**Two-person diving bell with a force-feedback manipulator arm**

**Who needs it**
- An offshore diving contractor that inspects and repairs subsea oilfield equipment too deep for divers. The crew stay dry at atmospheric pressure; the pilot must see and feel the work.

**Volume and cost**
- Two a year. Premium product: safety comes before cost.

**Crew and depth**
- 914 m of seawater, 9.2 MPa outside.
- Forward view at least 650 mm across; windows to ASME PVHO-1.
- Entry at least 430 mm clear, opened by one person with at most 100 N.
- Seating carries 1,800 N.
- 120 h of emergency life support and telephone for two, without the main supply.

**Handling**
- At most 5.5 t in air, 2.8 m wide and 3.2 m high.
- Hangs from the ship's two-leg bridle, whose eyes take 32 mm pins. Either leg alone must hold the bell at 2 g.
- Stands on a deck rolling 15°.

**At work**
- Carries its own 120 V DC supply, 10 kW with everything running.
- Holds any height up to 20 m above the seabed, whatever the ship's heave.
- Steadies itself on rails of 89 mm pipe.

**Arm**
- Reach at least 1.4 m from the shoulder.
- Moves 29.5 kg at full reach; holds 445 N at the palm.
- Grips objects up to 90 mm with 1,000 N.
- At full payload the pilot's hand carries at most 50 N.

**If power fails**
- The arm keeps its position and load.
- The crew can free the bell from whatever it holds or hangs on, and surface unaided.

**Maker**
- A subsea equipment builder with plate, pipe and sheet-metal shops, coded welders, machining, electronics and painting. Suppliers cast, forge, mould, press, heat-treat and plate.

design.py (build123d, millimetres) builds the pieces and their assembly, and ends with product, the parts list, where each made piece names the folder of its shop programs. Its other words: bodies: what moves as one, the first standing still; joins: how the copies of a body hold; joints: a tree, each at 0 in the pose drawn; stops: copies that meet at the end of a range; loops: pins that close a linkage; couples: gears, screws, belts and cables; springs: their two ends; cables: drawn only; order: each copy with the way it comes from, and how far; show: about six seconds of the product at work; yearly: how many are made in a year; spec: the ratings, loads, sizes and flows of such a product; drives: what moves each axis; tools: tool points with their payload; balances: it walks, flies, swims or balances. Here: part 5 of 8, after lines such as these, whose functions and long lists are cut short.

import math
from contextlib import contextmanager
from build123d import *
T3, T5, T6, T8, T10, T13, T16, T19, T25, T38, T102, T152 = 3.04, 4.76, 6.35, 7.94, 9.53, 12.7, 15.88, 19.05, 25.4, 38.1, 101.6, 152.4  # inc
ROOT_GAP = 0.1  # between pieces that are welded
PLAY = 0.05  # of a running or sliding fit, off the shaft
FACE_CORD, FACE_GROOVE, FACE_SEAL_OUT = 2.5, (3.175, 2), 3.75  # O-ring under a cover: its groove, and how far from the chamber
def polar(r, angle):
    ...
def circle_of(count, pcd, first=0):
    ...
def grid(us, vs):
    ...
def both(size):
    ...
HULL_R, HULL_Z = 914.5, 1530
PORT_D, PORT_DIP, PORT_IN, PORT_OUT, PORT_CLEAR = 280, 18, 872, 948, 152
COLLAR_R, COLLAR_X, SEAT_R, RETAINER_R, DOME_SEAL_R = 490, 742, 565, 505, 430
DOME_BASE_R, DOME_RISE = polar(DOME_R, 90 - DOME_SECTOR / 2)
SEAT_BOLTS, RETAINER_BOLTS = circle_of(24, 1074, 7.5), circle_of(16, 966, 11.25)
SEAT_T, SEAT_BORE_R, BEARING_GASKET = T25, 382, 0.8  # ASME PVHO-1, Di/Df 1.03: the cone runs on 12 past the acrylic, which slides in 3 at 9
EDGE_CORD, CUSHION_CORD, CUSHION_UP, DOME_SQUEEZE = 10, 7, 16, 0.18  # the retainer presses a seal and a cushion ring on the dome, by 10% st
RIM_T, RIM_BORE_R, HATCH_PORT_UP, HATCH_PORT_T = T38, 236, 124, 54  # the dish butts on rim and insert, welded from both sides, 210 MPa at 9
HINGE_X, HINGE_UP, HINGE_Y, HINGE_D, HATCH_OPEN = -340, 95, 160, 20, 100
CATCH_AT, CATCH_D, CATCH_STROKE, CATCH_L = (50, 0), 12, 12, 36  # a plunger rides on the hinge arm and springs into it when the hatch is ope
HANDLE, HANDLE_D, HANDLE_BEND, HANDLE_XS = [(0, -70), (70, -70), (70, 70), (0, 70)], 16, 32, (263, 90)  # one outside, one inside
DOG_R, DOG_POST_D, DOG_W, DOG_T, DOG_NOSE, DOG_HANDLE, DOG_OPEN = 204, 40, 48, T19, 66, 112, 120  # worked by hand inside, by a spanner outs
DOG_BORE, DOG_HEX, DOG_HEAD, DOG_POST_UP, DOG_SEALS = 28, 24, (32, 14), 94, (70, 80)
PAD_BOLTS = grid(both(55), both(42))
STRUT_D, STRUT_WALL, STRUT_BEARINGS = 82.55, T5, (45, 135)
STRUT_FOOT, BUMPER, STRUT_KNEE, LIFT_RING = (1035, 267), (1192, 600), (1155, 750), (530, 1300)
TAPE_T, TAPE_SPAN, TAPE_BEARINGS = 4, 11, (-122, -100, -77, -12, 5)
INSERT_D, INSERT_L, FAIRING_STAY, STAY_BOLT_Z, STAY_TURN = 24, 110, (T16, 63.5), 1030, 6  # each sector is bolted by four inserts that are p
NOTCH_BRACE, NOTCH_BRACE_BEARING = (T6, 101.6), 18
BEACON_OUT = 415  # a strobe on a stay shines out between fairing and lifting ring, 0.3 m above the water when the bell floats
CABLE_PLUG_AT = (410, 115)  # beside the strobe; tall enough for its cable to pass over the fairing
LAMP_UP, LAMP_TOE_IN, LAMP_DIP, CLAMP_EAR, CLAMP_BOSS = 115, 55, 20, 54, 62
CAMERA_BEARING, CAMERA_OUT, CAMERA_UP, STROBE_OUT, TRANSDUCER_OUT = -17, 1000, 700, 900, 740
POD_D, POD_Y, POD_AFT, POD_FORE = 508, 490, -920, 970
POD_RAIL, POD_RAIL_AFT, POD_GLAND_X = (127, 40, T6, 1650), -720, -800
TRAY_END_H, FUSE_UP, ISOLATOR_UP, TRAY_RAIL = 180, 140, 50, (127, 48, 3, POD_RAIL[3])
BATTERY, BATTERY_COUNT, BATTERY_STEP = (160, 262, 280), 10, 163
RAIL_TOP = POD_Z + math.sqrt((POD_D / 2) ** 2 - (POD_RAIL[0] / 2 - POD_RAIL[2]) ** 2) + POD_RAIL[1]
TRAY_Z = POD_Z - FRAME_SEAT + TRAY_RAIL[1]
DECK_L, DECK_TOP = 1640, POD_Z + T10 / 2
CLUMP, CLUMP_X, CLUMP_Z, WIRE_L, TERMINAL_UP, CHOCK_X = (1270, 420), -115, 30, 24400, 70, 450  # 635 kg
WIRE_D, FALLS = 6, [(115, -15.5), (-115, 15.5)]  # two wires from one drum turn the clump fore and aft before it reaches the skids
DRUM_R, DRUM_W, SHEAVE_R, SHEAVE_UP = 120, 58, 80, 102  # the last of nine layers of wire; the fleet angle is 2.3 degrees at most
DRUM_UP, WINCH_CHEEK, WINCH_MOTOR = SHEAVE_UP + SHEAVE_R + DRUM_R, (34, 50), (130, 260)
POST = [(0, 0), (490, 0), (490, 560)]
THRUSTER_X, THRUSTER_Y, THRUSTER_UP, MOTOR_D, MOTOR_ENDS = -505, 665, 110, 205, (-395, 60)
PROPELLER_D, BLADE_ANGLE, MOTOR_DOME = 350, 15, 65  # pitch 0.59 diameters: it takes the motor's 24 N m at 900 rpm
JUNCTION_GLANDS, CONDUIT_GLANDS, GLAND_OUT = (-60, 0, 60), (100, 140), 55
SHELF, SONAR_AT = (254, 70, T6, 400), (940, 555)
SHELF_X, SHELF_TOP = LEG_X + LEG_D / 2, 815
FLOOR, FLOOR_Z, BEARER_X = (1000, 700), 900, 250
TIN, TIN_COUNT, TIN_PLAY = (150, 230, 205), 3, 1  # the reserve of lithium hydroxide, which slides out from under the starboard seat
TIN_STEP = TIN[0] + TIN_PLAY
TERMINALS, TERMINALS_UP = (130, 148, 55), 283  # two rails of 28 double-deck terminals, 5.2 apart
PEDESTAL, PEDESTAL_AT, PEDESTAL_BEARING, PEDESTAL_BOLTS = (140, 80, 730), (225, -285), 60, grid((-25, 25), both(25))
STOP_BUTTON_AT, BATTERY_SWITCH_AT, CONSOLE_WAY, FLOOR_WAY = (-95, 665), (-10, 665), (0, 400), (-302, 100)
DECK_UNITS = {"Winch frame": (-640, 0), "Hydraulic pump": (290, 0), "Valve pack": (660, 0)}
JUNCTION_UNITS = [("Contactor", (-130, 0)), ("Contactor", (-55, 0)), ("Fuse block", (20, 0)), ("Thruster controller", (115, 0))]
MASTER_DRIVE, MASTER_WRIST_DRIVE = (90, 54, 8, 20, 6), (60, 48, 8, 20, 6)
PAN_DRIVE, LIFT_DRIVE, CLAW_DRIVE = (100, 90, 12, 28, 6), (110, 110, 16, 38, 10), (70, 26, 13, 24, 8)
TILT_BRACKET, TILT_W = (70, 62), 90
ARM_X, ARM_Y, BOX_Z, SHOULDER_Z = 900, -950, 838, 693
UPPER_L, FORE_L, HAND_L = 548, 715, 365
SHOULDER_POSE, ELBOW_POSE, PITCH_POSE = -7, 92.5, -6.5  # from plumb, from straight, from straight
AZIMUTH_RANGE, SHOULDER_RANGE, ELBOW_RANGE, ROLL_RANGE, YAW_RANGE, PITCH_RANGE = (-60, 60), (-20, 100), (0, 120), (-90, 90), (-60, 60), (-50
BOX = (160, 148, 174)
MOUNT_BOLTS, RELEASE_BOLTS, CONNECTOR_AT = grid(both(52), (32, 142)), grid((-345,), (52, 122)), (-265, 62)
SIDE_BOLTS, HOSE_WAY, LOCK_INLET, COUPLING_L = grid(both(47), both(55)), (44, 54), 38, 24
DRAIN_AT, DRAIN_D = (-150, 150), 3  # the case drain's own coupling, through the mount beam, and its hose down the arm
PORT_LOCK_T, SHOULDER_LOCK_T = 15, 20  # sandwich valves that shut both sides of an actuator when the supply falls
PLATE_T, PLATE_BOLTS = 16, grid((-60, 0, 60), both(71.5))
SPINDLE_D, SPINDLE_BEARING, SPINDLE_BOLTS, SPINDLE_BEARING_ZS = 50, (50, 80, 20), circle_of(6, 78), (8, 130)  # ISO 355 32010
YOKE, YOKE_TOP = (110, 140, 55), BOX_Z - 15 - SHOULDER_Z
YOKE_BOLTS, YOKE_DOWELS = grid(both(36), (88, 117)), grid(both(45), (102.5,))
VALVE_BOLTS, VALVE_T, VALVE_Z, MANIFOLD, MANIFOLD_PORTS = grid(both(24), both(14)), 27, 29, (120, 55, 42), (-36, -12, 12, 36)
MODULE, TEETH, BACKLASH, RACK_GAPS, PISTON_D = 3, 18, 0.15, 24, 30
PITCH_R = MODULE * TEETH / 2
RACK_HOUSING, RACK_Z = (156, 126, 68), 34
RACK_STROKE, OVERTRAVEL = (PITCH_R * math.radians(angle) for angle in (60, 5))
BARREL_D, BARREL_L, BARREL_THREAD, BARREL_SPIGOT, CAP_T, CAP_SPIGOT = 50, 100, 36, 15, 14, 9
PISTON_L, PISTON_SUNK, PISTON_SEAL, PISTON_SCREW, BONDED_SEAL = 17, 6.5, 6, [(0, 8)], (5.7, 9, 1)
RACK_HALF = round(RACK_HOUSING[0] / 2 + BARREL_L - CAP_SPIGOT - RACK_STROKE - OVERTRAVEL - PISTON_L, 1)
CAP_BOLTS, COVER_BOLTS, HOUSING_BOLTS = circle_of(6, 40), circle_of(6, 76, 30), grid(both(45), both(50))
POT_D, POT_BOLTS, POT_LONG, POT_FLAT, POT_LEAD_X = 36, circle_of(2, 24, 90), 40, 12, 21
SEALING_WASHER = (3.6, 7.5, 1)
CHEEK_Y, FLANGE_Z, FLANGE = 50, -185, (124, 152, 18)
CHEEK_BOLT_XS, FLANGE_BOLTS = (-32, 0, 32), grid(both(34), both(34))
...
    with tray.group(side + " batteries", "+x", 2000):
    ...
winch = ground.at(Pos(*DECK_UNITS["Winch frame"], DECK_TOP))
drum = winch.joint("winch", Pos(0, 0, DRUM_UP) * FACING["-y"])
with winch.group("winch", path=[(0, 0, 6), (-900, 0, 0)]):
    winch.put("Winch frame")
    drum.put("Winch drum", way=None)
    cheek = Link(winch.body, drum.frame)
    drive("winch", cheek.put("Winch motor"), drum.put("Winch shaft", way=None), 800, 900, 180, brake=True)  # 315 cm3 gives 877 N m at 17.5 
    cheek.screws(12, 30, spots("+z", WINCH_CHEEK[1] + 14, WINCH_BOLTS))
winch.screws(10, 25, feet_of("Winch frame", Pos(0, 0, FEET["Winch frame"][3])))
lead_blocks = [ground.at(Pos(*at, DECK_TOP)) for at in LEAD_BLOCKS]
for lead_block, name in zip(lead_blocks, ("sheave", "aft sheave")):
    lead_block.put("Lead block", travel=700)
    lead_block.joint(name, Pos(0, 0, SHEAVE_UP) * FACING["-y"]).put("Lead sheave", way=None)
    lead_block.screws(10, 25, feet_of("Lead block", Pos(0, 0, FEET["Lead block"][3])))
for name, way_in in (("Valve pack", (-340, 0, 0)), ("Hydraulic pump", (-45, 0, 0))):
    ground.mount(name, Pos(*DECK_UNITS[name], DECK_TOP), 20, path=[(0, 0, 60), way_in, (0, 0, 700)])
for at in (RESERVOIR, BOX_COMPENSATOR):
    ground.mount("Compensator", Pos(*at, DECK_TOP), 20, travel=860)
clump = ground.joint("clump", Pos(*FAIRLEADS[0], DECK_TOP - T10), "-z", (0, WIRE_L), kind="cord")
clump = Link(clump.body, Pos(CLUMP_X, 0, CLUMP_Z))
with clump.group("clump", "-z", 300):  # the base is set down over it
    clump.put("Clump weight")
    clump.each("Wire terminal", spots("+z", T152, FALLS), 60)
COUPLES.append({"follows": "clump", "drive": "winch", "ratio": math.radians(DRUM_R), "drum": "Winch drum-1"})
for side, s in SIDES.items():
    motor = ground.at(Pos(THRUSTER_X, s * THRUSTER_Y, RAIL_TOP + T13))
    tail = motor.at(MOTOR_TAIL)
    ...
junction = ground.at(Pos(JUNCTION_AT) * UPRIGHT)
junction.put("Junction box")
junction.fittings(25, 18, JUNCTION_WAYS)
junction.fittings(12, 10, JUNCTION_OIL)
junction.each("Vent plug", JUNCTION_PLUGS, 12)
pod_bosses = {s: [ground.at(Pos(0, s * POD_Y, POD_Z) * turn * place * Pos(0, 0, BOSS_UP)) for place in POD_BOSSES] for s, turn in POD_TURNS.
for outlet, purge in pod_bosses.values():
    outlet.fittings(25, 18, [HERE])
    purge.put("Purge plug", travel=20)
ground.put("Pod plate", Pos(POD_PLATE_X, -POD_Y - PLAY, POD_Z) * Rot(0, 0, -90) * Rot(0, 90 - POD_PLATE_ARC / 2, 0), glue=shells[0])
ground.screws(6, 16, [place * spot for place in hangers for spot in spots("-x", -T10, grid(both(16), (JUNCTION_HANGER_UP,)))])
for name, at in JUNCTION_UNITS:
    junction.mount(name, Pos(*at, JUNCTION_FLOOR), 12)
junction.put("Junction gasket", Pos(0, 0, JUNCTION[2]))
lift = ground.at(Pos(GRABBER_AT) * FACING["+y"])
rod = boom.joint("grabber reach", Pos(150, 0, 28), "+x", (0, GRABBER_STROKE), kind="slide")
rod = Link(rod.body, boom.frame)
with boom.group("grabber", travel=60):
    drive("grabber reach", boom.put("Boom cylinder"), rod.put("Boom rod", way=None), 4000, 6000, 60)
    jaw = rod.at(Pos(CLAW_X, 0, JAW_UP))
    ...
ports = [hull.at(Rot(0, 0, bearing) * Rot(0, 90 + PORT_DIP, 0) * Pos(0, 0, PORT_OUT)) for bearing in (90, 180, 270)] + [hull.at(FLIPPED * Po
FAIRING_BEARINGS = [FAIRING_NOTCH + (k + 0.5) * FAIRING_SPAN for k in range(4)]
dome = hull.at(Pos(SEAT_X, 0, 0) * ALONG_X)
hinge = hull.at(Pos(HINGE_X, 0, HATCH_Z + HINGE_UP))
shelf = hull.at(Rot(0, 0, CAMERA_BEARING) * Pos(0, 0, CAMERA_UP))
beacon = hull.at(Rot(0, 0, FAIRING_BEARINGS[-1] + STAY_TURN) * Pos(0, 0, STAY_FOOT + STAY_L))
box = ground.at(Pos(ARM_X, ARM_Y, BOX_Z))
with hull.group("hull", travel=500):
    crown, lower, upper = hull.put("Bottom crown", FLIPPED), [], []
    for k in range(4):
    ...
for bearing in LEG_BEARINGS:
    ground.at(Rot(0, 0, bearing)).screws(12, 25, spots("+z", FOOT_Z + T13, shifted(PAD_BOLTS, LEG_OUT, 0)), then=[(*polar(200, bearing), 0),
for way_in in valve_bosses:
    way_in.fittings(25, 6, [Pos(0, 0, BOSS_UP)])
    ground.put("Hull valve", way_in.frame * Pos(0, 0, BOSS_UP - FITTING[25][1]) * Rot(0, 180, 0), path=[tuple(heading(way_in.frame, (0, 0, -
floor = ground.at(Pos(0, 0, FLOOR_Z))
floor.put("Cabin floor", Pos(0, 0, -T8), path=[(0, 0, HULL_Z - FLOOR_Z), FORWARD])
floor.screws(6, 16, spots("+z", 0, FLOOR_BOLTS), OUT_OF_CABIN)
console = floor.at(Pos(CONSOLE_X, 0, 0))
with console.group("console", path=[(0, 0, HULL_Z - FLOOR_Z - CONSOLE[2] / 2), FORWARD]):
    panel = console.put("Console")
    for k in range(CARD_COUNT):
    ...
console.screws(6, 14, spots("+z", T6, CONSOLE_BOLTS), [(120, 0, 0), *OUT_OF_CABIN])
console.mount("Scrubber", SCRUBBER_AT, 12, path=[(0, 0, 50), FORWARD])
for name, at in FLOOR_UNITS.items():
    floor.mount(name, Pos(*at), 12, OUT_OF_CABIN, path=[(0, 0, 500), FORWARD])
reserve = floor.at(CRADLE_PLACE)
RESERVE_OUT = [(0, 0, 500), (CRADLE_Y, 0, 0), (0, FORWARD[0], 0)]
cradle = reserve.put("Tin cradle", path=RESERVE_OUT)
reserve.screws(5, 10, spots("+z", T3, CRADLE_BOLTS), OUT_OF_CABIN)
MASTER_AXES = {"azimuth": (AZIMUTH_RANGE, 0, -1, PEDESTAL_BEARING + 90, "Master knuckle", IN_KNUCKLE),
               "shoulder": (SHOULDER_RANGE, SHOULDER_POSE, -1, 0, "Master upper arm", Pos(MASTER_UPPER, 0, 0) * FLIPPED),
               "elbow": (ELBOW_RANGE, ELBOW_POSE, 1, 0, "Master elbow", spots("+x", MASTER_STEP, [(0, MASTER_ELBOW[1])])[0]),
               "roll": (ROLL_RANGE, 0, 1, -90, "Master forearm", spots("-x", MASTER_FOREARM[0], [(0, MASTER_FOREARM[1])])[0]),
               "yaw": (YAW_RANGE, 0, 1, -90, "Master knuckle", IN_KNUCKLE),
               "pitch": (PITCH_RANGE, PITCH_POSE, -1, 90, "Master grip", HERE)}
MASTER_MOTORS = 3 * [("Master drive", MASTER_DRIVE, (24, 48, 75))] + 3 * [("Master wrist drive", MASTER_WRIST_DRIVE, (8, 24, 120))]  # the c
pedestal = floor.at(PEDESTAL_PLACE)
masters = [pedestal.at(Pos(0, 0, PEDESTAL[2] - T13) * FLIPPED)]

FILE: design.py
def master_drive(axis):
    (span, pose, sense, turn, _, following), (motor, sizes, ratings) = MASTER_AXES[axis], MASTER_MOTORS[len(masters) - 1]
    plate = (T13, 25) if axis == "azimuth" else (T6, 16)
    flange = bought_drive(masters[-1], motor, sizes, "master " + axis, sorted(sense * (end - pose) for end in span), ratings, *plate, turn + sense * pose)
    masters.append(flange.at(following))
    return flange


def master_link(axis, flange):
    flange.put(MASTER_AXES[axis][4], travel=20)
    flange.screws(6, 14, spots("+z", T6, drive_bolts(MASTER_DRIVE)))


with floor.group("master arm", path=[(0, 0, HULL_Z - FLOOR_Z - PEDESTAL[2] / 2), (0, 45 - PEDESTAL_AT[1], 0), FORWARD]):
    pedestal.put("Master pedestal")
    for axis in ("azimuth", "shoulder"):
        master_link(axis, master_drive(axis))
    link = master_drive("elbow")
    with link.group("master elbow", travel=20):  # the elbow's drive hides the screws of the next
        link.put("Master elbow")
        rolling = master_drive("roll")
    link.screws(6, 14, spots("+z", T6, drive_bolts(MASTER_DRIVE)))
    master_link("roll", rolling)
    for axis in ("yaw", "pitch"):
        master_link(axis, master_drive(axis))
pedestal.screws(6, 20, spots("+z", T13, PEDESTAL_BOLTS), [(0, 200, 0), *OUT_OF_CABIN])

# Each tin is lowered into the cradle's outer end and pushed in under the bench; the last one shuts the others in
TIN_XS = [(k - (TIN_COUNT - 1) / 2) * TIN_STEP for k in range(TIN_COUNT)]
for x in TIN_XS:
    tin = reserve.put("Absorbent tin", Pos(x, 0, T3), path=[(TIN_XS[-1] - x, 0, 0)] * (x < TIN_XS[-1]) + RESERVE_OUT, rests=cradle)
reserve.put("Tin strap", Pos(TIN_XS[-1], 0, 0), "wound", tie=[cradle, tin])

# ---------------------------------------------------------------- windows, dome and hatch
glaze_port(ports[0])
plate_port("aft", ports[1], 3)
glaze_port(ports[2])
BENCHES.append(next(step["steps"] for step in ORDER if step.get("group") == "hull"))  # the lowest is closed before the hull is set down
plate_port("keel", ports[3], 5)
BENCHES.pop()

hatch = hinge.joint("hatch", axis="-y", span=(0, HATCH_OPEN), holds_by="hand", after={side + " dog": DOG_OPEN for side in SIDES})
lid = hatch.at(Pos(-HINGE_X, 0, -HINGE_UP))
with lid.group("hatch", travel=600):
    rim = lid.put("Hatch rim")
    dished = lid.at(Pos(0, 0, RIM_T + ROOT_GAP - DISH_EDGE_UP) * FLIPPED)
    cap = dished.put("Hatch dish", way="-z", weld=rim)
    insert = lid.put("Hatch insert", Pos(0, 0, HATCH_PORT_UP), weld=cap)
    lid.put("Hatch handle", Pos(HANDLE_XS[0], 0, RIM_T) * FACING["-x"], "+x", weld=rim)
    lid.put("Hatch handle", Pos(HANDLE_XS[1], 0, HATCH_PORT_UP - HATCH_PORT_T) * FACING["+x"], "+x", weld=insert)
    arms = [hatch.put("Hinge arm", Pos(0, y, 0) * UPRIGHT, "+y", weld=rim) for y in (T19 - HINGE_Y, HINGE_Y)]
    hatch.put("Spring bar", Pos(SPRING_PIN_AT[0], 0, SPRING_PIN_AT[1]) * Rot(0, 0, 90), "+x", 220, weld=arms)
    for s in SIDES.values():
        lid.put("Dog post", Pos(0, s * DOG_R), "-z", weld=cap)
    dished.put("Equalising valve", EQUALISER, travel=70)
    dished.put("Cabin relief valve", RELIEF, travel=40)
    glaze_port(lid.at(Pos(0, 0, HATCH_PORT_UP)))
    lid.put("Hatch seal", Pos(0, 0, SEAL_GROOVE[1] / 2), "-z")
DOWN_AND_OUT = [(0, 0, -650), FORWARD]
for k, (side, s) in enumerate(SIDES.items(), 1):
    place = Pos(0, s * DOG_R) * Rot(0, 0, 90 * s)
    dog = lid.joint(side + " dog", place, holds_by=[f"Wave washer-{k}", f"Hatch dog-{k}"])
    with dog.group(side + " dog spindle", travel=220):
        dog.put("Dog spindle")
        for z in DOG_SEALS[::-1]:
            dog.put("Dog seal", Pos(0, 0, z), "-z", 200)
    lid.put("Wave washer", place * Pos(0, 0, DOG_TOP), path=DOWN_AND_OUT)
    Link(dog.body).put("Hatch dog", dog.frame * Pos(0, 0, DOG_TOP - DOG_T), path=DOWN_AND_OUT)
    Link(dog.body).put("End washer", dog.frame * Pos(0, 0, DOG_TOP - DOG_T) * FLIPPED, path=DOWN_AND_OUT)
    dog.screws(8, 20, spots("-z", DOG_TOP - DOG_T - T5), DOWN_AND_OUT)
SPRINGS = []
for (side, s), piece in zip(SIDES.items(), ("Starboard hatch spring", "Hatch spring")):
    coil, (anchor, lifter) = hinge.at(Pos(0, s * (SLEEVE_END + SPRING_L / 2), 0) * UPRIGHT), spring_tips(s)
    with hinge.group(side + " counterbalance", path=[(-15, 0, 0), (0, 0, 400)]):
        SPRINGS.append({"copy": coil.put(piece), "from": [hinge.body, coil.point(*anchor)], "to": [hatch.body, coil.point(*lifter)]})
        hinge.put("Spring sleeve", Pos(0, s * (SLEEVE_END + 0.1), 0) * UPRIGHT, travel=200)
for place in spots("+y", 0, LUG_PINS):
    hinge.put("Hinge pin", place, travel=380)
for way, s in (("+y", 1), ("-y", -1)):
    for k, place in enumerate(spots(way, s * HINGE_PIN_END, LUG_PINS)):
        hinge.put("End washer", place, None if k else "+z", 30)
    hinge.screws(8, 16, spots(way, s * (HINGE_PIN_END + T5), LUG_PINS))
STOPS += [{"joint": "hatch", "at": 0, "between": [rim, hatch_seat]}, {"joint": "hatch", "at": HATCH_OPEN, "between": ["Hinge arm-1", "Hinge pin-2"]}]
catch = hinge.at(spots("+y", HINGE_Y + 0.5 + T19, [CATCH_AT])[0])
catch.put("Hatch catch", travel=40)
catch.joint("hatch catch", axis="-z", span=(0, CATCH_STROKE), kind="slide", after={**{side + " dog": DOG_OPEN for side in SIDES}, "hatch": HATCH_OPEN}).put("Hatch catch pin", way=None)

with dome.group("dome"):
    seat = dome.put("Dome seat")
    dome.put("Dome seal", Pos(0, 0, SEAL_GROOVE[1] / 2), "-z")
    dome.put("Bearing gasket", glue=seat)
    dome.put("Dome", Pos(0, 0, SEAT_T - DOME_RISE + BEARING_GASKET) * FLIPPED, "-z")
    dome.put("Dome edge seal", Pos(0, 0, SEAT_T + EDGE_HALF), travel=400)
    dome.put("Dome cushion ring", Pos(0, 0, SEAT_T + CUSHION_UP), travel=400)
    dome.put("Dome retainer", Pos(0, 0, SEAT_T), travel=400)
    for k, at in enumerate(RETAINER_BOLTS[1::2]):
        dome.put("Dome clip", Pos(*at, SEAT_T + T25) * Rot(0, 0, slope((0, 0), at)), None if k else "+z")
    dome.screws(10, 40, spots("+z", SEAT_T + T25, RETAINER_BOLTS[::2]))
    dome.screws(10, 55, spots("+z", SEAT_T + T25 + T16, RETAINER_BOLTS[1::2]))
dome.screws(12, 45, spots("+z", SEAT_T, SEAT_BOLTS))

# ---------------------------------------------------------------- fairing, guard cage, lamps and sensors
pan = bought_drive(shelf.at(Pos(CAMERA_OUT, 0, 0) * FLIPPED), "Camera drive", PAN_DRIVE, "camera pan", (-25, 10), (20, 30, 20), T13, 25, CAMERA_BEARING - 90)
cradle = pan.at(HERE)
with pan.group("camera head", travel=15):
    cradle.put("Tilt bracket")
    tilt_base = cradle.at(Pos(TILT_BRACKET[0], 0, -TILT_BRACKET[1] / 2) * FACING["+x"])
    tilt = bought_drive(tilt_base, "Camera drive", PAN_DRIVE, "camera tilt", (-20, 20), (20, 30, 20), T6, 16, 90)
    tilt.put("Camera")
    tilt.screws(6, 16, spots("+z", 6, drive_bolts(PAN_DRIVE)))
pan.screws(6, 16, spots("+z", T6, drive_bolts(PAN_DRIVE)))
shelf.mount("Strobe", Pos(STROBE_OUT, 0, T13), 16)
shelf.mount("Telephone transducer", Pos(TRANSDUCER_OUT, 0, T13), 16)


def strut_place(start, end):
    return UPRIGHT * Pos(*start) * Rot(0, 0, slope(start, end))


for bearing in FAIRING_BEARINGS:
    sector = hull.at(Rot(0, 0, bearing))
    with sector.group(f"fairing at {bearing:.0f}", travel=900):
        sector.put("Fairing")
        inserts = [sector.put("Fairing insert", place) for place in FAIRING_INSERTS]
        sector.put("Buoyancy foam", way="poured", glue=inserts)
    sector.screws(12, 30, [place * Pos(0, 0, T10) for place in FAIRING_INSERTS[:-1]])
    past_beacon = [(*polar(-80, bearing + STAY_TURN), 0), (0, 0, 400)] * (bearing == FAIRING_BEARINGS[-1])
    sector.screws(12, 30, [FAIRING_INSERTS[-1] * Pos(0, 0, FAIRING_STAY[0])], past_beacon)
beacon.mount("Strobe", Pos(BEACON_OUT, 0, T10), 16)
beacon.mount("Cable plug", Pos(*CABLE_PLUG_AT, T10), 16)
lamps = []
for side, s in SIDES.items():
    with hull.group(side + " cage", (0, s, 0), 1400):
        rings = [hull.put(name, Pos(0, 0, ring[1]) * Rot(0, 0, 90 - 90 * s)) for name, ring in (("Bumper half", BUMPER),)]
        stems, tops = [], []
        for bearing in STRUT_BEARINGS:
            rib = hull.at(Rot(0, 0, s * bearing))
            stems.append(rib.put("Lower strut", strut_place(STRUT_FOOT, BUMPER), "-x", weld=rings))
            rib.put("Strut pad", Pos(STRUT_FOOT[0], 0, STRUT_FOOT[1] - T13), "-z", weld=stems[-1])
            knee = rib.put("Knee strut", strut_place(STRUT_KNEE, BUMPER), "-x", weld=rings)
            tops.append(rib.put("Upper strut", strut_place(STRUT_KNEE, LIFT_RING), "+x", weld=knee))
        hull.put("Lifting ring half", Pos(0, 0, LIFT_RING[1]) * Rot(0, 0, 90 - 90 * s), (0, -0.7, 0.7), weld=tops)
        clamp = hull.at(Rot(0, 0, s * STRUT_BEARINGS[0]) * Pos(STRUT_FOOT[0], 0, STRUT_FOOT[1]) * Rot(0, -LOWER_STRUT[1], 0) * Pos(0, 0, LAMP_UP) * Rot(0, 0, -s * LAMP_TOE_IN))
        lamps.append(clamp.at(Pos(CLAMP_BOSS, 0, 0)))
        clamp.put("Lamp clamp", way="+x", clamp=stems[0])
        clamp.put("Lamp clamp", Rot(0, 0, 180), "+x", 45, clamp=stems[0])
        clamp.screws(6, 30, [turn * spot for turn in (HERE, Rot(0, 0, 180)) for spot in spots("+x", 15, grid((CLAMP_EAR + 3,), both(16)))])
    for bearing in STRUT_BEARINGS:
        hull.at(Rot(0, 0, s * bearing)).screws(12, 25, spots("-z", STRUT_FOOT[1] - 2 * T13, shifted(PAD_BOLTS, STRUT_FOOT[0], 0)), then=[(*polar(900, s * bearing), 0)])
    lamps[-1].put("Lamp", way="+x")
JOINS += [[f"{ring}-1", f"{ring}-2", "weld"] for ring in ("Bumper half", "Lifting ring half")]
hull.put("Notch brace", Rot(0, 0, NOTCH_BRACE_BEARING) * Pos(0, 0, BUMPER[1] - NOTCH_BRACE[0] / 2), weld=[upper[0], *rings])
for bearing in TAPE_BEARINGS:
    hull.put("Chafing tape", Pos(0, 0, LIFT_RING[1]) * Rot(0, 0, bearing), "wound", glue=f"Lifting ring half-{1 + (bearing > 0)}")

training = ground.at(Pos(*SONAR_AT, SHELF_TOP))
sonar = bought_drive(training, "Sonar drive", LIFT_DRIVE, "sonar", (-20, 20), (40, 60, 20), SHELF[2], 25)
sonar.put("Sonar", path=[(0, 0, 10), (0, 900, 0)])
sonar.screws(10, 25, spots("+z", 10, drive_bolts(LIFT_DRIVE)))
compass = ground.at(post_foot * Pos(POST[-1][0], 0, POST[-1][1]))
compass.put("Compass globe", glue=post)
compass.put("Compass card", way=None)


# ---------------------------------------------------------------- main arm
def potentiometer(piece, case, turning, shaft):
    case.put(piece)
    Link(turning.body, case.frame).put(piece + " spindle", way=None, glue=shaft)


def rack_actuator(base, plate, output, joint, name, turned_by, sense, sensed):
    """Two rack pistons on one pinion, built on its plate. turned_by: the pinion's angle from mid stroke."""
    top = RACK_HOUSING[2]
    housing = base.put("Rack housing")
    base.fittings(10, 5, GALLERY_ENDS)
    base.fittings(6, 5, RACK_PORTS)
    shaft = Link(output.body, base.frame * Rot(0, 0, turned_by - 360 / TEETH * round(turned_by * TEETH / 360)))
    shift, racks, pistons, slides = -PITCH_R * math.radians(turned_by), [], [], []
    for k in (1, 2):
        place = Rot(0, 0, 180 * (k - 1)) * Pos(shift, PITCH_R, RACK_Z) * FACING["+x"]
        slides.append(f"{name} rack {k}")
        rack = base.joint(slides[-1], place, "-z", both(RACK_STROKE), -shift, "slide")
        racks.append(rack.put("Rack", travel=300))
        for end in (rack.at(turn * Pos(0, 0, RACK_HALF)) for turn in (HERE, Rot(0, 180, 0))):  # the rack goes in bare, so that no seal passes the pinion's bore
            pistons.append(end.put("Piston", travel=40))
            end.put("Bonded seal", Pos(*PISTON_SCREW[0], PISTON_L - PISTON_SUNK), travel=40)
            end.screws(5, 20, spots("+z", PISTON_L - PISTON_SUNK + BONDED_SEAL[2], PISTON_SCREW))
            end.put("Piston seal", Pos(0, 0, PISTON_SEAL), travel=40)
    with shaft.group(name + " pinion", travel=120):
        pinion = shaft.put("Pinion")
        shaft.put("Shaft seal", Pos(0, 0, PINION_SEAL), "-z")
    COUPLES.extend({"follows": slide, "drive": joint, "ratio": sense * math.radians(PITCH_R), "between": [rack, pinion]} for slide, rack in zip(slides, racks))
    rolling_bearing("Pinion bearing", base, housing, output, pinion, HERE, "-z")
    base.put(plate, Pos(0, 0, -PLATE_T), "-z")  # the lower cup's shoulder
    base.screws(10, 20, spots("-z", 10.5 - PLATE_T, HOUSING_BOLTS))
    rolling_bearing("Pinion bearing", base, housing, output, pinion, Pos(0, 0, top) * FLIPPED, "-z")
    for turn, y in grid((0, 180), both(PITCH_R)):
        end = base.at(Rot(0, 0, turn) * Pos(RACK_HOUSING[0] / 2, -y, RACK_Z) * ALONG_X)
        barrel = end.put("Barrel")
        end.put("Plug M6", BLEED_MOUTH[0], travel=20)
        with end.group(barrel + " cap", travel=40):
            end.put("Barrel cap", Pos(0, 0, BARREL_L))
            end.put("Piston seal", Pos(0, 0, BARREL_L - 5), "-z", 30)
            end.at(Pos(0, 0, BARREL_L)).fittings(6, 5, CAP_MOUTH)
        end.screws(5, 25, spots("+z", BARREL_L + CAP_T, CAP_BOLTS))
    if sensed:
        potentiometer("Shoulder pot", base.at(Pos(0, 0, top + 1)), output, pinion)
    base.put("Sensor cap" if sensed else "Bearing cover", Pos(0, 0, top))
    base.screws(5, 16, spots("+z", top + 8, COVER_BOLTS))
    if sensed:
        base.each("Sealing washer", spots("+z", top + POT_LONG + 7, POT_BOLTS))
        base.screws(3, 12, spots("+z", top + POT_LONG + 7 + SEALING_WASHER[2], POT_BOLTS))
        base.put("Lead gland", Pos(0, 0, top + POT_LONG + 7), travel=20)
    return barrel, pistons[1]


def sensing_cheek(cheek, piece, block, trunnion, cap, t, lengths):
    with cheek.group(piece.lower(), travel=60):
        cheek.put("Wrist bush", way="-z", press=cheek.put(piece))
    potentiometer("Wrist pot", cheek.at(Pos(0, 0, WRIST_CHEEK_T - POT_FLAT)), block, trunnion)
    cheek.put(cap, Pos(0, 0, WRIST_CHEEK_T))
    cheek.screws(4, lengths[0], spots("+z", WRIST_CHEEK_T + t, DISC_BOLTS))
    cheek.screws(3, lengths[1], spots("+z", WRIST_CHEEK_T + t, POT_BOLTS))

def vane_cover(face, joint, housing, dowels, t, bush):
    """Dowels centre it on the chamber and bear the vane's side load. Its bush runs in the case drain's oil, behind a seal against the sea."""
    face.each("Short dowel", spots("+z", -DOWEL_SUNK, dowels), press=housing)
    face.put(joint + " cover seal", Pos(0, 0, FACE_GROOVE[1] / 2))
    face.put(joint + " shoulder seal", Pos(0, 0, -SHOULDER_PROUD))
    cover = face.put(joint + " cover")
    face.put(joint + " bush", Pos(0, 0, t - SEA_SEAL_W - bush[2]), press=cover)
    face.put(joint + " sea seal", Pos(0, 0, t - SEA_SEAL_W), press=cover)


def valve_bank(seat, piece, sizes, banjos=()):
    """Fed by banjo tees from the passing hoses, or at the ends of its galleries."""
    ends, sides, tops = manifold_mouths(sizes)
    with seat.group(piece.lower(), travel=120):
        seat.put(piece)
        seat.each("Plug M6", sides + (ends if banjos else ends[2:]))
        seat.each("Banjo tee", banjos)
        seat.fittings(6, 5, [] if banjos else ends[:2])
        seat.fittings(6, 4, tops)
        for u in sizes[1]:
            seat.put("Port lock", Pos(u, 0, SUBPLATE_T))
            seat.mount("Servo valve", Pos(u, 0, SUBPLATE_T + PORT_LOCK_T), 35)
    seat.screws(5, 30, spots("+z", SUBPLATE_T, SUBPLATE_BOLTS))


yoke = box.joint("azimuth", span=AZIMUTH_RANGE).at(Pos(0, 0, SHOULDER_Z - BOX_Z))
upper_arm = yoke.joint("shoulder", Rot(0, -SHOULDER_POSE, 0), "-y", SHOULDER_RANGE, SHOULDER_POSE)
elbow = upper_arm.joint("elbow", Pos(0, 0, -UPPER_L) * Rot(0, 90 - ELBOW_POSE, 0), "-y", ELBOW_RANGE, ELBOW_POSE)
forearm = elbow.joint("roll", Pos(ROLL_VANE_X, 0, 0), "+x", ROLL_RANGE).at(Pos(-ROLL_VANE_X, 0, 0))
wrist = forearm.joint("wrist yaw", Pos(FORE_L, 0, 0), "+z", YAW_RANGE)
hand = wrist.joint("wrist pitch", Rot(0, -PITCH_POSE, 0), "-y", PITCH_RANGE, PITCH_POSE)
piston = hand.joint("grip", Pos(GRIP_PISTON_X, 0, 0) * ALONG_X, span=both(GRIP_STROKE), kind="slide")
azimuth_actuator = box.at(Pos(0, 0, BOX[2] + PLATE_T) * Rot(0, 0, -90))
shoulder_actuators = [yoke.at(Rot(0, 0, turn) * Pos(0, -YOKE[1] / 2 - PLATE_T, 0) * UPRIGHT) for turn in (0, 180)]
manifold = yoke.at(Pos(YOKE[0] / 2, 0, YOKE_TOP - YOKE[2] / 2) * ALONG_X)
drum, vane_case, fork = elbow.at(ALONG_X), elbow.at(UPRIGHT), forearm.at(Pos(FORE_L, 0, 0))


def build_azimuth():
    case, spindle = box.put("Shoulder box"), Link(yoke.body, box.frame)
    rolling_bearing("Spindle bearing", box, case, yoke, "Azimuth spindle-1", Pos(0, 0, SPINDLE_BEARING_ZS[0] + SPINDLE_BEARING[2]) * FLIPPED)
    box.put("Spindle seal", way="-z", press=case)
    spindle.put("Azimuth spindle", way="-z", travel=200)
    rolling_bearing("Spindle bearing", box, case, yoke, "Azimuth spindle-1", Pos(0, 0, SPINDLE_BEARING_ZS[1]))
    spindle.put("Spindle nut", Pos(0, 0, SPINDLE_BEARING_ZS[1] + SPINDLE_BEARING[2]))
    with box.group("azimuth actuator", travel=100):
        drive("azimuth", *rack_actuator(azimuth_actuator, "Azimuth plate", yoke, "azimuth", "azimuth", 0, 1, True), 490, 740, 50)
    azimuth_actuator.screws(8, 25, spots("+z", -6, PLATE_BOLTS))
    valve = azimuth_actuator.at(spots("+y", RACK_HOUSING[1] / 2, [(0, VALVE_Z)])[0])
    valve.put("Azimuth valve")
    valve.screws(5, 35, spots("+z", VALVE_T, VALVE_BOLTS))
    valve.fittings(6, 5, AZIMUTH_MOUTHS)
    for side, piece in zip(box_sides(), ("Lock valve", "Return valve")):
        box.mount(piece, side, 12)
        box.put("Breakaway coupling", side * LOCK_MOUTH[0], travel=20)
        box.put("Side cover", side)
        box.at(side).screws(6, 50, spots("+z", 41, SIDE_BOLTS))
    with box.group("arm mount", "-x"):
        box.put("Mount beam", Pos(0, T38 / 2, 0) * UPRIGHT, "-x", weld=box.put("Mount flange", Pos(-BOX[0] / 2 - T19, 0, 0) * ALONG_X))
    box.screws(12, 40, spots("-x", -BOX[0] / 2 - T19, MOUNT_BOLTS))
    box.mount("Arm connector", spots("-y", -T38 / 2, [CONNECTOR_AT])[0], 12)
    box.put("Breakaway coupling", spots("+y", T38 / 2, [DRAIN_AT])[0], travel=20)
    box.fittings(12, 5, spots("-y", -T38 / 2, [DRAIN_AT]))
    with yoke.group("yoke", "-z"):
        block = yoke.put("Yoke")
        yoke.put("Yoke seal", Pos(0, 0, YOKE_TOP - FACE_GROOVE[1] / 2))
        for way, s in (("+y", 1), ("-y", -1)):
            for k, place in enumerate(spots(way, s * (YOKE[1] / 2 - 14), YOKE_DOWELS)):
                yoke.put("Yoke dowel", place, None if k else "+z", press=block)
    yoke.screws(10, 50, spots("-z", YOKE_TOP - YOKE[2] + 18, SPINDLE_BOLTS))
    manifold.put("Shoulder manifold")
    manifold.put("Shoulder port lock", Pos(0, 0, MANIFOLD[2]))
    manifold.put("Shoulder valve", Pos(0, 0, MANIFOLD[2] + SHOULDER_LOCK_T))
    manifold.screws(5, 100, spots("+z", MANIFOLD[2] + SHOULDER_LOCK_T + VALVE_T, VALVE_BOLTS))
    manifold.fittings(10, 5, MANIFOLD_MOUTHS[::3])
    manifold.fittings(10, 8, MANIFOLD_MOUTHS[1:3])
    for way, s in (("+x", 1), ("-x", -1)):
        manifold.put("Pressure transducer", spots(way, s * MANIFOLD[0] / 2, [(0, 24)])[0], travel=40)


def build_shoulder(side):
    s, actuator = SIDES[side], shoulder_actuators[side == "port"]
    with actuator.group(side + " shoulder actuator", travel=100):
        pair = rack_actuator(actuator, "Yoke cheek", upper_arm, "shoulder", side + " shoulder", s * (sum(SHOULDER_RANGE) / 2 - SHOULDER_POSE), -s, s > 0)
    actuator.screws(10, 30, spots("+z", 0, YOKE_BOLTS))
    return pair


def build_upper_arm():
    upper_arm.put("Arm flange", Pos(0, 0, FLANGE_Z))
    for y in (PLAY - CHEEK_Y, CHEEK_Y + T19 - PLAY):
        upper_arm.put("Shoulder cheek", Pos(0, y, 0) * UPRIGHT, "+y")
    upper_arm.screws(10, 25, spots("-z", FLANGE_Z - FLANGE[2] + 10.5, CHEEK_BOLTS))
    upper_arm.put("Upper arm", way="-z")
    upper_arm.screws(10, 35, spots("+z", FLANGE_Z, FLANGE_BOLTS))
    upper_arm.at(Pos(0, 0, FLANGE_Z)).each("Plug M8", FLANGE_PLUGS)
    upper_arm.each("Plug M6", UPPER_PLUGS)
    valve_bank(upper_arm.at(UPPER_SEAT), "Upper manifold", UPPER_MANIFOLD, BANJOS)
    upper_arm.put("Upper arm cover", Pos(-UPPER_BOX[0] / 2 - T3, 0, 0) * ALONG_X, "-z")
    upper_arm.screws(5, 12, spots("-x", -UPPER_BOX[0] / 2 - T3, UPPER_COVER_BOLTS))


def build_elbow():
    shaft = upper_arm.at(Pos(0, 0, -UPPER_L) * Rot(0, 90 - sum(ELBOW_RANGE) / 2, 0) * UPRIGHT)
    cheeks = [upper_arm.at(Pos(0, 0, -UPPER_L) * Rot(0, 0, turn) * Pos(0, -CHEEK_Y, 0) * UPRIGHT) for turn in (0, 180)]
    bolts = spots("+z", ELBOW_CHEEK_T - 11, shifted(ELBOW_CHEEK_BOLTS, 0, UPPER_L))
    cheeks[0].put("Elbow cheek")
    cheeks[0].screws(10, 45, bolts)
    with elbow.group("elbow actuator", "+y"):
        housing = vane_case.put("Elbow housing")
        vane_case.put("Plug M8", spots("+x", NOSE_X, [ELBOW_PLUG])[0])
        vane_case.fittings(6, 4, ELBOW_MOUTHS[:1])
        vane_case.fittings(12, 4, ELBOW_MOUTHS[1:])
        vane_case.put("Elbow hub seal", seal_seat(-ELBOW_VANE[2] / 2), "+y")
        with shaft.group("elbow rotor"):
            rotor = shaft.put("Elbow rotor")
            shaft.put("Elbow vane seal", seal_seat(-ELBOW_VANE[2] / 2), "+x")
        for turn in (HERE, FLIPPED):
            face = vane_case.at(turn * Pos(0, 0, ELBOW_VANE[2] / 2))
            vane_cover(face, "Elbow", housing, ELBOW_DOWELS, ELBOW_COVER_T, ELBOW_BUSH)
            face.screws(8, 25, spots("+z", ELBOW_COVER_T - 10.5, ELBOW_BOLTS))
            face.fittings(10, DRAIN_D, ELBOW_DRAIN)
        face.put("Ring pot", Pos(0, 0, ELBOW_COVER_T))
        Link(shaft.body, face.frame).put("Ring pot wiper", Pos(0, 0, ELBOW_COVER_T + 0.5), None, glue=rotor)
        face.screws(3, 16, spots("+z", ELBOW_COVER_T + RING_POT[2] - 1, circle_of(2, RING_POT[1], 90)))
        vane_case.put("Hose clip", CLIP_SEAT[0])
        vane_case.screws(5, 10, [CLIP_SEAT[0] * Pos(0, 0, 1.6)])
    cheeks[1].put("Elbow cheek")
    cheeks[1].screws(10, 45, bolts)
    drive("elbow", rotor, housing, 495, 705, 65)


def build_forearm():
    drum.put("Roll neck")
    drum.screws(10, 30, spots("+z", NOSE_X + 14, NOSE_BOLTS))
    shaft = Link(forearm.body, drum.frame)
    with drum.group("roll actuator"):
        housing = drum.put("Roll housing")
        drum.fittings(6, 4, spots("-z", DRUM_WALL_X, ROLL_PORTS))
        drum.fittings(6, DRAIN_D, spots("-z", DRUM_WALL_X, ROLL_DRAIN))
        drum.each("Plug M6", DRUM_PLUGS + REAR_OIL_WAY)
        drum.put("Roll housing seal", Pos(0, 0, ROLL_SEALS[0]))
        drum.put("Roll hub seal", seal_seat(ROLL_VANE_X), "+y")
        with shaft.group("roll rotor"):
            rotor = shaft.put("Roll rotor")
            shaft.put("Roll vane seal", seal_seat(ROLL_VANE_X), "+x")
            shaft.put("Roll seal", Pos(0, 0, ROLL_SEALS[1]))
        drum.put("Roll cover seal", Pos(0, 0, DRUM_FACE_X + FACE_GROOVE[1] / 2))
        drum.put("Oil way seal", Pos(*ROLL_DRAIN[0], DRUM_FACE_X + CROSSING_SEAL[1] / 2))
        cover = drum.put("Roll cover")
        drum.each("Plug M6", FRONT_OIL_WAY)
        drum.screws(8, 40, spots("+z", FOREARM_X - 9.5, ROLL_BOLTS))
        shaft.put("Roll shim", Pos(0, 0, FRONT_BEARING_X - 1))
        rolling_bearing("Roll bearing", drum, cover, forearm, rotor, Pos(0, 0, FRONT_BEARING_X))
        rolling_bearing("Roll bearing", drum, housing, forearm, rotor, Pos(0, 0, ROLL_BEARING_X) * FLIPPED)
        for place, seat in ((Pos(0, 0, FOREARM_X - 1) * FLIPPED, cover), (Pos(0, 0, DRUM_WALL_X + RING_POT[2]), housing)):
            shaft.put("Roll sleeve", place, "-z", press=rotor)
            drum.put("Roll sea seal", place, "-z", press=seat)
        drum.put("Ring pot", Pos(0, 0, DRUM_WALL_X + 0.5), "-z", glue=housing)
        shaft.put("Ring pot wiper", Pos(0, 0, DRUM_WALL_X), None)
        shaft.put("Roll nut", Pos(0, 0, DRUM_WALL_X - 8), "-z")
    drum.screws(6, 16, neck_screws(DRUM_D - 10))
    drive("roll", housing, rotor, 120, 180, 90)
    shaft.put("Roll shim", Pos(0, 0, FOREARM_X - 1))
    forearm.put("Forearm", way="+x")
    forearm.put("Forearm nut", Pos(FOREARM_BAY[0], 0, 0) * ALONG_X, path=[(20, 0, 0), (0, 0, 100)])
    valve_bank(forearm.at(FOREARM_SEAT), "Forearm manifold", FOREARM_MANIFOLD)


def build_wrist():
    under = fork.at(Pos(0, 0, -FORK_GAP) * FLIPPED)
    under.put("Bottom cheek")
    under.screws(8, 25, spots("+z", 10, shifted(FORK_BOLTS, -FORE_L, 0)))
    with wrist.group("wrist block"):
        block = wrist.put("Wrist block")
        wrist.fittings(6, 4, WRIST_MOUTHS)
        wrist.fittings(10, DRAIN_D, WRIST_DRAIN)
        for joint, plane, other, rated in (("wrist yaw", YAW_FACE, fork, 140), ("wrist pitch", PITCH_FACE, hand, 140)):
            face, shaft = wrist.at(plane.location), other.at(plane.location)
            face.put("Stub bush", Pos(0, 0, -STUB_FLOOR), press=block)
            face.put("Wrist shoulder seal", Pos(0, 0, STUB_BUSH[2] - STUB_FLOOR))
            face.put("Wrist hub seal", seal_seat(-WRIST_VANE[2]), "+y")
            with shaft.group(joint + " rotor"):
                rotor = shaft.put("Wrist rotor")
                shaft.put("Wrist vane seal", seal_seat(-WRIST_VANE[2]), "+x")
            vane_cover(face, "Wrist", block, WRIST_DOWELS, WRIST_COVER_T, WRIST_BUSH)
            face.screws(8, 20, spots("+z", WRIST_COVER_T - WRIST_SUNK[1], WRIST_BOLTS))
            face.put("Thrust washer", Pos(0, 0, WRIST_COVER_T))
            drive(joint, *((rotor, block) if other is fork else (block, rotor)), rated, 210, 90)
        wrist.put("Wrist plate", Pos(BLOCK_X, 0, 0) * ALONG_X)
        wrist.screws(4, 10, spots("+x", BLOCK_X + T3, WRIST_PLATE_BOLTS))
        trunnions = []
        for place in spots("+z", BLOCK_R) + spots("-y", -BLOCK_R):
            trunnions.append(wrist.put("Trunnion", place, press=block))
            wrist.put("Thrust washer", place)
    over = fork.at(Pos(0, 0, FORK_GAP))
    sensing_cheek(over, "Top cheek", wrist, trunnions[0], "Yaw sensor disc", T10, (16, 16))
    over.screws(8, 30, spots("+z", WRIST_CHEEK_T - 9, shifted(FORK_BOLTS, -FORE_L, 0)))
    over.screws(6, 16, spots("+z", 5, shifted(BAY_BOLTS, -FORE_L, 0)))
    lid = over.at(Pos(FOREARM_PLATE_X - FORE_L, 0, WRIST_CHEEK_T))
    lid.put("Forearm plate")
    lid.screws(4, 10, spots("+z", T3, FOREARM_PLATE_BOLTS))
    sensing_cheek(hand.at(spots("-y", -FORK_GAP)[0]), "Sensing cheek", wrist, trunnions[1], "Pitch sensor disc", T3, (10, 8))


def build_gripper():
    palm = hand.put("Palm")
    hand.put("Plug M6", ROD_WAY[0] * Pos(0, 0, -1))
    hand.fittings(6, 4, PALM_MOUTHS)
    with piston.group("grip piston"):
        drive("grip", palm, piston.put("Grip piston"), 5400, 5600, 17)
        piston.put("Grip seal", Pos(0, 0, 4), "-z")
    gland = hand.at(Pos(PALM_FACE, 0, 0) * ALONG_X)
    with gland.group("gland"):
        gland.put("Gland")
        gland.put("Grip seal", Pos(0, 0, -3.5), "-z")
        gland.put("Rod seal", Pos(0, 0, 2))
    gland.screws(5, 12, spots("+z", 5, GLAND_BOLTS))
    head = Link(piston.body, hand.frame * Pos(PIVOT_X - DRAG_L, 0, 0))
    head.put("Crosshead", Pos(0, 0, -T13 / 2), "+x")
    for side, turn in zip(SIDES, (FLIPPED, HERE)):
        half = hand.at(turn)
        crank = half.joint(side + " crank", Pos(PIVOT_X, CRANK_Y))
        outer = half.joint(side + " outer link", Pos(PIVOT_X, LINK_Y))
        finger = crank.joint(side + " finger", Pos(LINK_L, 0))
        drag = head.at(turn).joint(side + " drag", Pos(0, DRAG_Y))
        with drag.group(side + " drag link", "-z", 60):
            plate = drag.put("Drag link", Pos(0, 0, -T13 / 2 - 0.1 - T5))
            pins = [drag.put("Short dowel", Pos(x, 0, -11), press=plate) for x in (0, DRAG_L)]
        with crank.group(side + " finger", travel=100):
            crank.put("Link pivot", press=crank.put("Bell crank", Pos(0, 0, -T13 / 2)))
            finger.put("Long dowel", Pos(0, 0, -22.5), press=finger.put("Finger", way="+x"))
            link = outer.put("Outer link", way="-x", path=[(-20, 20, 0), (0, 60, 0)])
            outer.put("Long dowel", Pos(LINK_L, 0, -22.5), press=link)
            outer.put("Link pivot", press=link)
        drag.put("Drag link", Pos(0, 0, T13 / 2 + 0.1), press=pins)
        LOOPS.extend({"between": [a.body, b.body], "at": a.point(reach, 0, 0), "axis": heading(a.frame, "+z")} for a, b, reach in ((drag, crank, DRAG_L), (outer, finger, LINK_L)))
    for k, turn in enumerate((HERE, FLIPPED), 1):
        face = hand.at(turn * Pos(0, 0, PALM_H))
        with face.group(f"hand plate {k}"):
            plate = face.put("Hand plate")
            for p in PIVOTS:
                face.put("Bush", Pos(*p), "+z" if p == PIVOTS[0] else None, press=plate)
        face.screws(6, 20, spots("+z", T10, HAND_PLATE_BOLTS))


with box.group("main arm", "-y", 600):
    build_azimuth()
    build_shoulder("starboard")
    with upper_arm.group("upper arm", "+y"):
        build_upper_arm()
    drive("shoulder", *build_shoulder("port"), 980, 1480, 50)  # both actuators together
    build_elbow()
    build_forearm()
    build_wrist()
    with hand.group("gripper", "+x"):
        build_gripper()
    hand.put("Driven cheek", spots("+y", FORK_GAP)[0])
    for way, s in (("+y", 1), ("-y", -1)):
        hand.screws(8, 30, spots(way, s * (FORK_GAP + WRIST_CHEEK_T - 9), PALM_BOLTS))
for place in spots("+y", T38 / 2 + T25, RELEASE_BOLTS[::-1]):
    box.put("Release bolt", place, path=[(0, 70, 0), (0, 0, -180), (0, -700, 0)])


# ================================================================ cables, hoses and tubes
def cable(d, *runs, finish="black rubber", bend=12):
    """Each run is (link, corner, corner, ...). Corners are rounded over bend diameters; between two bodies, or at a run without corners, the cable hangs free."""
    legs, through = [], []
    for link, *corners in runs:
        if not legs or legs[-1][0] != link.body or not corners:
            legs.append((link.body, []))
        legs[-1][1].extend(Vector(link.point(*p)) for p in corners)
    for body, points in (leg for leg in legs if leg[1]):
        stops = [(points[0], points[1] - points[0])]
        for a, b, c in zip(points, points[1:], points[2:]):
            reach = min(bend * d, 0.45 * (b - a).length, 0.45 * (c - b).length)
            stops += [(b - (b - a).normalized() * reach, b - a), (b + (c - b).normalized() * reach, c - b)]
        stops.append((points[-1], points[-1] - points[-2]))
        through += [[body, xyz(p), xyz(way.normalized())] for p, way in stops]
    CABLES.append({"d": d, "finish": finish, "through": through})


def tube(d, *runs, finish="white paint"):
    cable(d, *runs, finish=finish, bend=3.5)


def around(*corners):
    """Corners given as (radius, bearing, height) about the hull's upright axis."""
    return (hull, *[(*polar(r, bearing), z) for r, bearing, z in corners])


def beside_dome(x, first, last):
    """Round the dome's collar, from one clock angle to another."""
    r, step = max(math.sqrt((HULL_R + 14) ** 2 - x ** 2), SEAT_R + 12), 15 if last > first else -15
    return (hull, *[(x, *polar(r, a)) for a in range(first, last + step, step)])


def penetrator(port, k, out=90):
    """From outside the hull to inside."""
    return (ports[port], (*PENETRATORS[k], out), (*PENETRATORS[k], 0), (*PENETRATORS[k], -150))


def gland(side, k):
    """From the junction box's inside outward."""
    return (junction, (side * 160, JUNCTION_GLANDS[k] / 2, GLAND_OUT), (side * 200, JUNCTION_GLANDS[k], GLAND_OUT), (side * (330 + 30 * (2 - k)), JUNCTION_GLANDS[k], GLAND_OUT))


def backward(run):
    return (run[0], *run[:0:-1])


def slack(link, at, way):
    """A place that a free loop passes, heading that way."""
    return (link,), (link, at, tuple(Vector(at) + Vector(WAYS[way]))), (link,)


def wound(link, up, r, angles, sense):
    """Wire on a drum or sheave that lies across the deck."""
    return [["frame", link.point(x, 0, up + z), xyz((sense * z / r, 0, -sense * x / r))] for x, z in (polar(r, a) for a in angles)]


for lead_block, (x, y) in zip(lead_blocks, FALLS):
    CABLES.append({"d": WIRE_D, "finish": "steel", "through": [*wound(winch.at(Pos(0, y)), DRUM_UP, DRUM_R, (180, 225, 270), -1), *wound(lead_block, SHEAVE_UP, SHEAVE_R, (90, 45, 0), 1),
                                                               ["frame", ground.point(CLUMP_X + x, y, DECK_TOP - T10), [0, 0, -1]], [clump.body, clump.point(x, y, T152 + TERMINAL_UP), [0, 0, -1]]]})

# ---------------------------------------------------------------- 120 V
POLE_Z, MOTOR_Z, PUMP_Z = TRAY_Z + T3 + BATTERY[2] + 18, RAIL_TOP + T13 + THRUSTER_UP, DECK_TOP + 105
FUSE_X, FUSE_TOP, MOTOR_NOSE = TRAY_ENDS[1] + 30, TRAY_Z + T3 + FUSE_UP + 30, THRUSTER_X + MOTOR_ENDS[1] + MOTOR_DOME + 12
ISOLATOR_X, ISOLATOR_Z = TRAY_ENDS[1] + T6 + 62, TRAY_Z + T3 + ISOLATOR_UP
PUMP, PACK = DECK_UNITS["Hydraulic pump"][0], DECK_UNITS["Valve pack"][0]
for s in SIDES.values():
    pod = ground.at(Pos(0, s * POD_Y, 0))
    for a, b in zip(BATTERY_XS, BATTERY_XS[1:]):
        cable(8, (pod, (a + 58, 0, POLE_Z - 8), (b - 58, 0, POLE_Z - 8)))
    for x, y in ((BATTERY_XS[0] - 50, -4.5), (BATTERY_XS[-1] + 50, 4.5)):  # both poles, by the plug and fuse behind the cap
        cable(8, (pod, (x, 2 * y, POLE_Z - 8), (x, 18 * y, POLE_Z - 8), (FUSE_X, 18 * y, POLE_Z + 5), (FUSE_X, 5 * y, FUSE_TOP + 55), (FUSE_X, 5 * y, FUSE_TOP)))
        cable(8, (pod, (FUSE_X, 5 * y, FUSE_TOP - 60), (FUSE_X, 5 * y, ISOLATOR_Z + 30)))
    for d, x, y in ((8, 0, -4.5), (8, 0, 4.5), (3, 7, 0)):  # on from the contactor, with the pair for its coil
        cable(d, (pod, (ISOLATOR_X, 4 * y, ISOLATOR_Z), (ISOLATOR_X + 60, 4 * y, ISOLATOR_Z), (ISOLATOR_X + 60, y, POLE_Z + 25 + x), (POD_GLAND_X + 90, y, POLE_Z + 25 + x)),
              (pod_bosses[s][0], (x, y, -95), (x, y, -12)))


def into_pod(s):
    return (pod_bosses[s][0], (0, 0, 140 if s < 0 else 55), (0, 0, -12))


FUSES, PUMP_SWITCH, THRUST_SWITCH, CONTROLLER = (JUNCTION_UNITS[k][1][0] for k in (2, 0, 1, 3))


def from_fuses(side):
    return (junction, (FUSES + side * 15, 63, 40), (FUSES + side * 15, 90, 45), (side * 175, 90, GLAND_OUT), (side * 195, JUNCTION_GLANDS[2], GLAND_OUT), (side * 228, JUNCTION_GLANDS[2], GLAND_OUT), gland(side, 2)[-1])


def conduit(lead, *runs):
    """A motor's cable, which runs in a tube outside the junction box."""
    tube(16, *runs, finish="stainless steel")
    cable(12, lead, *runs, bend=3.5 * 16 / 12)


for pole in both(6):
    cable(6, (junction, (FUSES - 15 + pole, -63, 35), (FUSES - 15 + pole, -88 - pole, 35), (PUMP_SWITCH + 15 - pole, -88 - pole, 35), (PUMP_SWITCH + 15 - pole, -35, 35)))
    cable(6, (junction, (FUSES - 30, pole, 40), (THRUST_SWITCH + 30, pole, 40)))
    cable(6, (junction, (THRUST_SWITCH + 30, pole, 63), (CONTROLLER - 50, pole, 63)))
    cable(2, (junction, (PUMP_SWITCH + 30, pole, 63), (THRUST_SWITCH - 30, pole, 63)))
cable(18, from_fuses(-1), (ground, (-340, -830, 740), (-430, -720, 915), (-680, -665, 1010), (POD_GLAND_X, -600, 900)), into_pod(-1))
cable(18, from_fuses(1), (ground, (330, -600, 620), (330, 330, 620), (-900, 380, 660), (-930, 640, 570)), into_pod(1))
cable(14, (junction, (PUMP_SWITCH - 15, -35, 62), (PUMP_SWITCH - 15, -60, 62), (PUMP_SWITCH + 45, -60, 82), (160, -60, 82), (185, -30, 75), (185, 0, GLAND_OUT), gland(1, 1)[-1]),
      (ground, (380, -720, 650), (380, -200, 650), (PUMP - 120, -60, 600), (PUMP - 120, 0, PUMP_Z + 100)))
conduit((junction, (CONDUIT_GLANDS[0], -73, GLAND_OUT)), (junction, (CONDUIT_GLANDS[0], -107, GLAND_OUT), (CONDUIT_GLANDS[0], -160, GLAND_OUT)), (ground, (-20, -745, 392), (-670, -745, 392), (-620, -700, 500), (-420, -690, 560), (-290, -690, 570),
        (-280, -THRUSTER_Y, MOTOR_Z), (MOTOR_NOSE, -THRUSTER_Y, MOTOR_Z)))
conduit((junction, (CONDUIT_GLANDS[1], -73, GLAND_OUT)),
        (junction, (CONDUIT_GLANDS[1], -107, GLAND_OUT), (CONDUIT_GLANDS[1], -182, GLAND_OUT)), (ground, (0, -752, 372), (-715, -752, 372), (-660, -690, 510), (-750, -600, 570), (-750, -370, 610),
        (-420, -340, 600), (-420, 330, 600), (-270, 560, 635), (-270, THRUSTER_Y, MOTOR_Z), (MOTOR_NOSE, THRUSTER_Y, MOTOR_Z)))
cable(12, gland(-1, 1), (ground, (-420, -800, 700), (-700, -720, 860), (-800, -665, 850), (-930, -665, 1000), (-1060, -300, 1050)), penetrator(1, 0, 110),
      (console, (-330, 320, 430), (30, 320, 420), (30, 230, 420)))

cable(10, gland(-1, 0), (ground, (-440, -820, 690), (-500, -700, 850), (-820, -640, 900), (-1060, -260, 1000)), penetrator(1, 1, 130), (console, (-330, 300, 370), (30, 300, 370), (30, 230, 370)))

# ---------------------------------------------------------------- lamps, camera, sonar and the ship's cable
KEEL_Z = HULL_Z - PORT_OUT - 80
TO_DOME = [(250, -170, 560), (480, -250, 720), (680, -340, 960)]


def to_console(k, *corners):
    """From the lowest penetrator plate through the floor."""
    u, v = (0.35 * c for c in PENETRATORS[k])
    return penetrator(3, k, 80), (floor, *[(FLOOR_WAY[0] + u, FLOOR_WAY[1] + v, z) for z in (-150, -20, 120)]), (console, *corners)


def from_switch_box(k, y, x):
    """To the foot of the dome's collar."""
    return *map(backward, to_console(k, (40, y, 250), (40, y, 335))[::-1]), (ground, (90, x - 870, KEEL_Z), *[(a + x - 745, b, c) for a, b, c in TO_DOME]), beside_dome(x, 225, 180)


for lamp, x, over, s in zip(lamps, (745, 760), (beside_dome(745, 170, 155), beside_dome(851, 165, 15)), SIDES.values()):
    cable(12, *from_switch_box(1 + (s < 0), 110 + 8 * s, x), over, (lamp, (120, -s * 60, -140), (20, s * 70, -80), (-15, s * 65, 70), (5, 0, 95)),
          (lamp.at(LAMP_HEAD), (-45, 0, -92), (-16, 0, -92)))
cable(10, *from_switch_box(0, 136, 775), beside_dome(866, 165, 135), (shelf, (CAMERA_OUT - 140, -30, -60), (CAMERA_OUT - 75, 0, -70)),
      (tilt_base, (0, -70, 40), (0, -70, 75)), (tilt, (-30, 0, 75), (14, 0, 75)))
cable(6, (shelf, (CAMERA_OUT - 75, 0, -70), (CAMERA_OUT - 50, 0, -70)))
cable(5, (shelf, (CAMERA_OUT - 107, -15, -65), (TRANSDUCER_OUT + 90, -85, -30), (TRANSDUCER_OUT + 80, -80, 45), (TRANSDUCER_OUT + 70, 0, 45), (TRANSDUCER_OUT + 31, 0, 45)))
cable(6, (tilt_base, (0, -70, 40), (0, -50, 40)))
cable(10, (training, (-55, 0, 50), (-130, -60, 60)), (ground, (760, 330, 860), (620, 200, 690), (150, 80, KEEL_Z + 20)), *to_console(4, (40, 160, 250), (40, 160, 335)))
cable(8, (training, (-55, 0, 85), (-85, 0, 95)), (sonar, (-50, 0, 113), (15, 0, 113)))
# The ship's cable ends under the lifting ring in a pull-apart plug; it and the bridle from the padeyes go on up through the ring
cable(12, around((448, -45, 1208), (555, -45, 1208), (925, -45, 882), (965, -40.5, 900), (1030, -43, 965), (1052, -48, 925), (1025, -60, 820), (1065, -70, 772), (1105, -87, 742), (1100, -103, 745),
                 (1095, -120, 745), (1090, -135, 744), (1095, -148, 742), (1115, -163, 730),
                 (1140, -173, 690), (1134, -177, 570), (1020, 180, 340), (1020, 180, -150)), penetrator(1, 2, 140), (console, (-330, 340, 400), (45, 340, 395), (45, 230, 395)))

# ---------------------------------------------------------------- cabin
def to_terminals(y, up):
    """Through the console's cable way."""
    return (-T6 - 40, y, CONSOLE_WAY[1] + up), (-T6 - 40, 4 * y, TERMINALS_UP + TERMINALS[0] / 2)
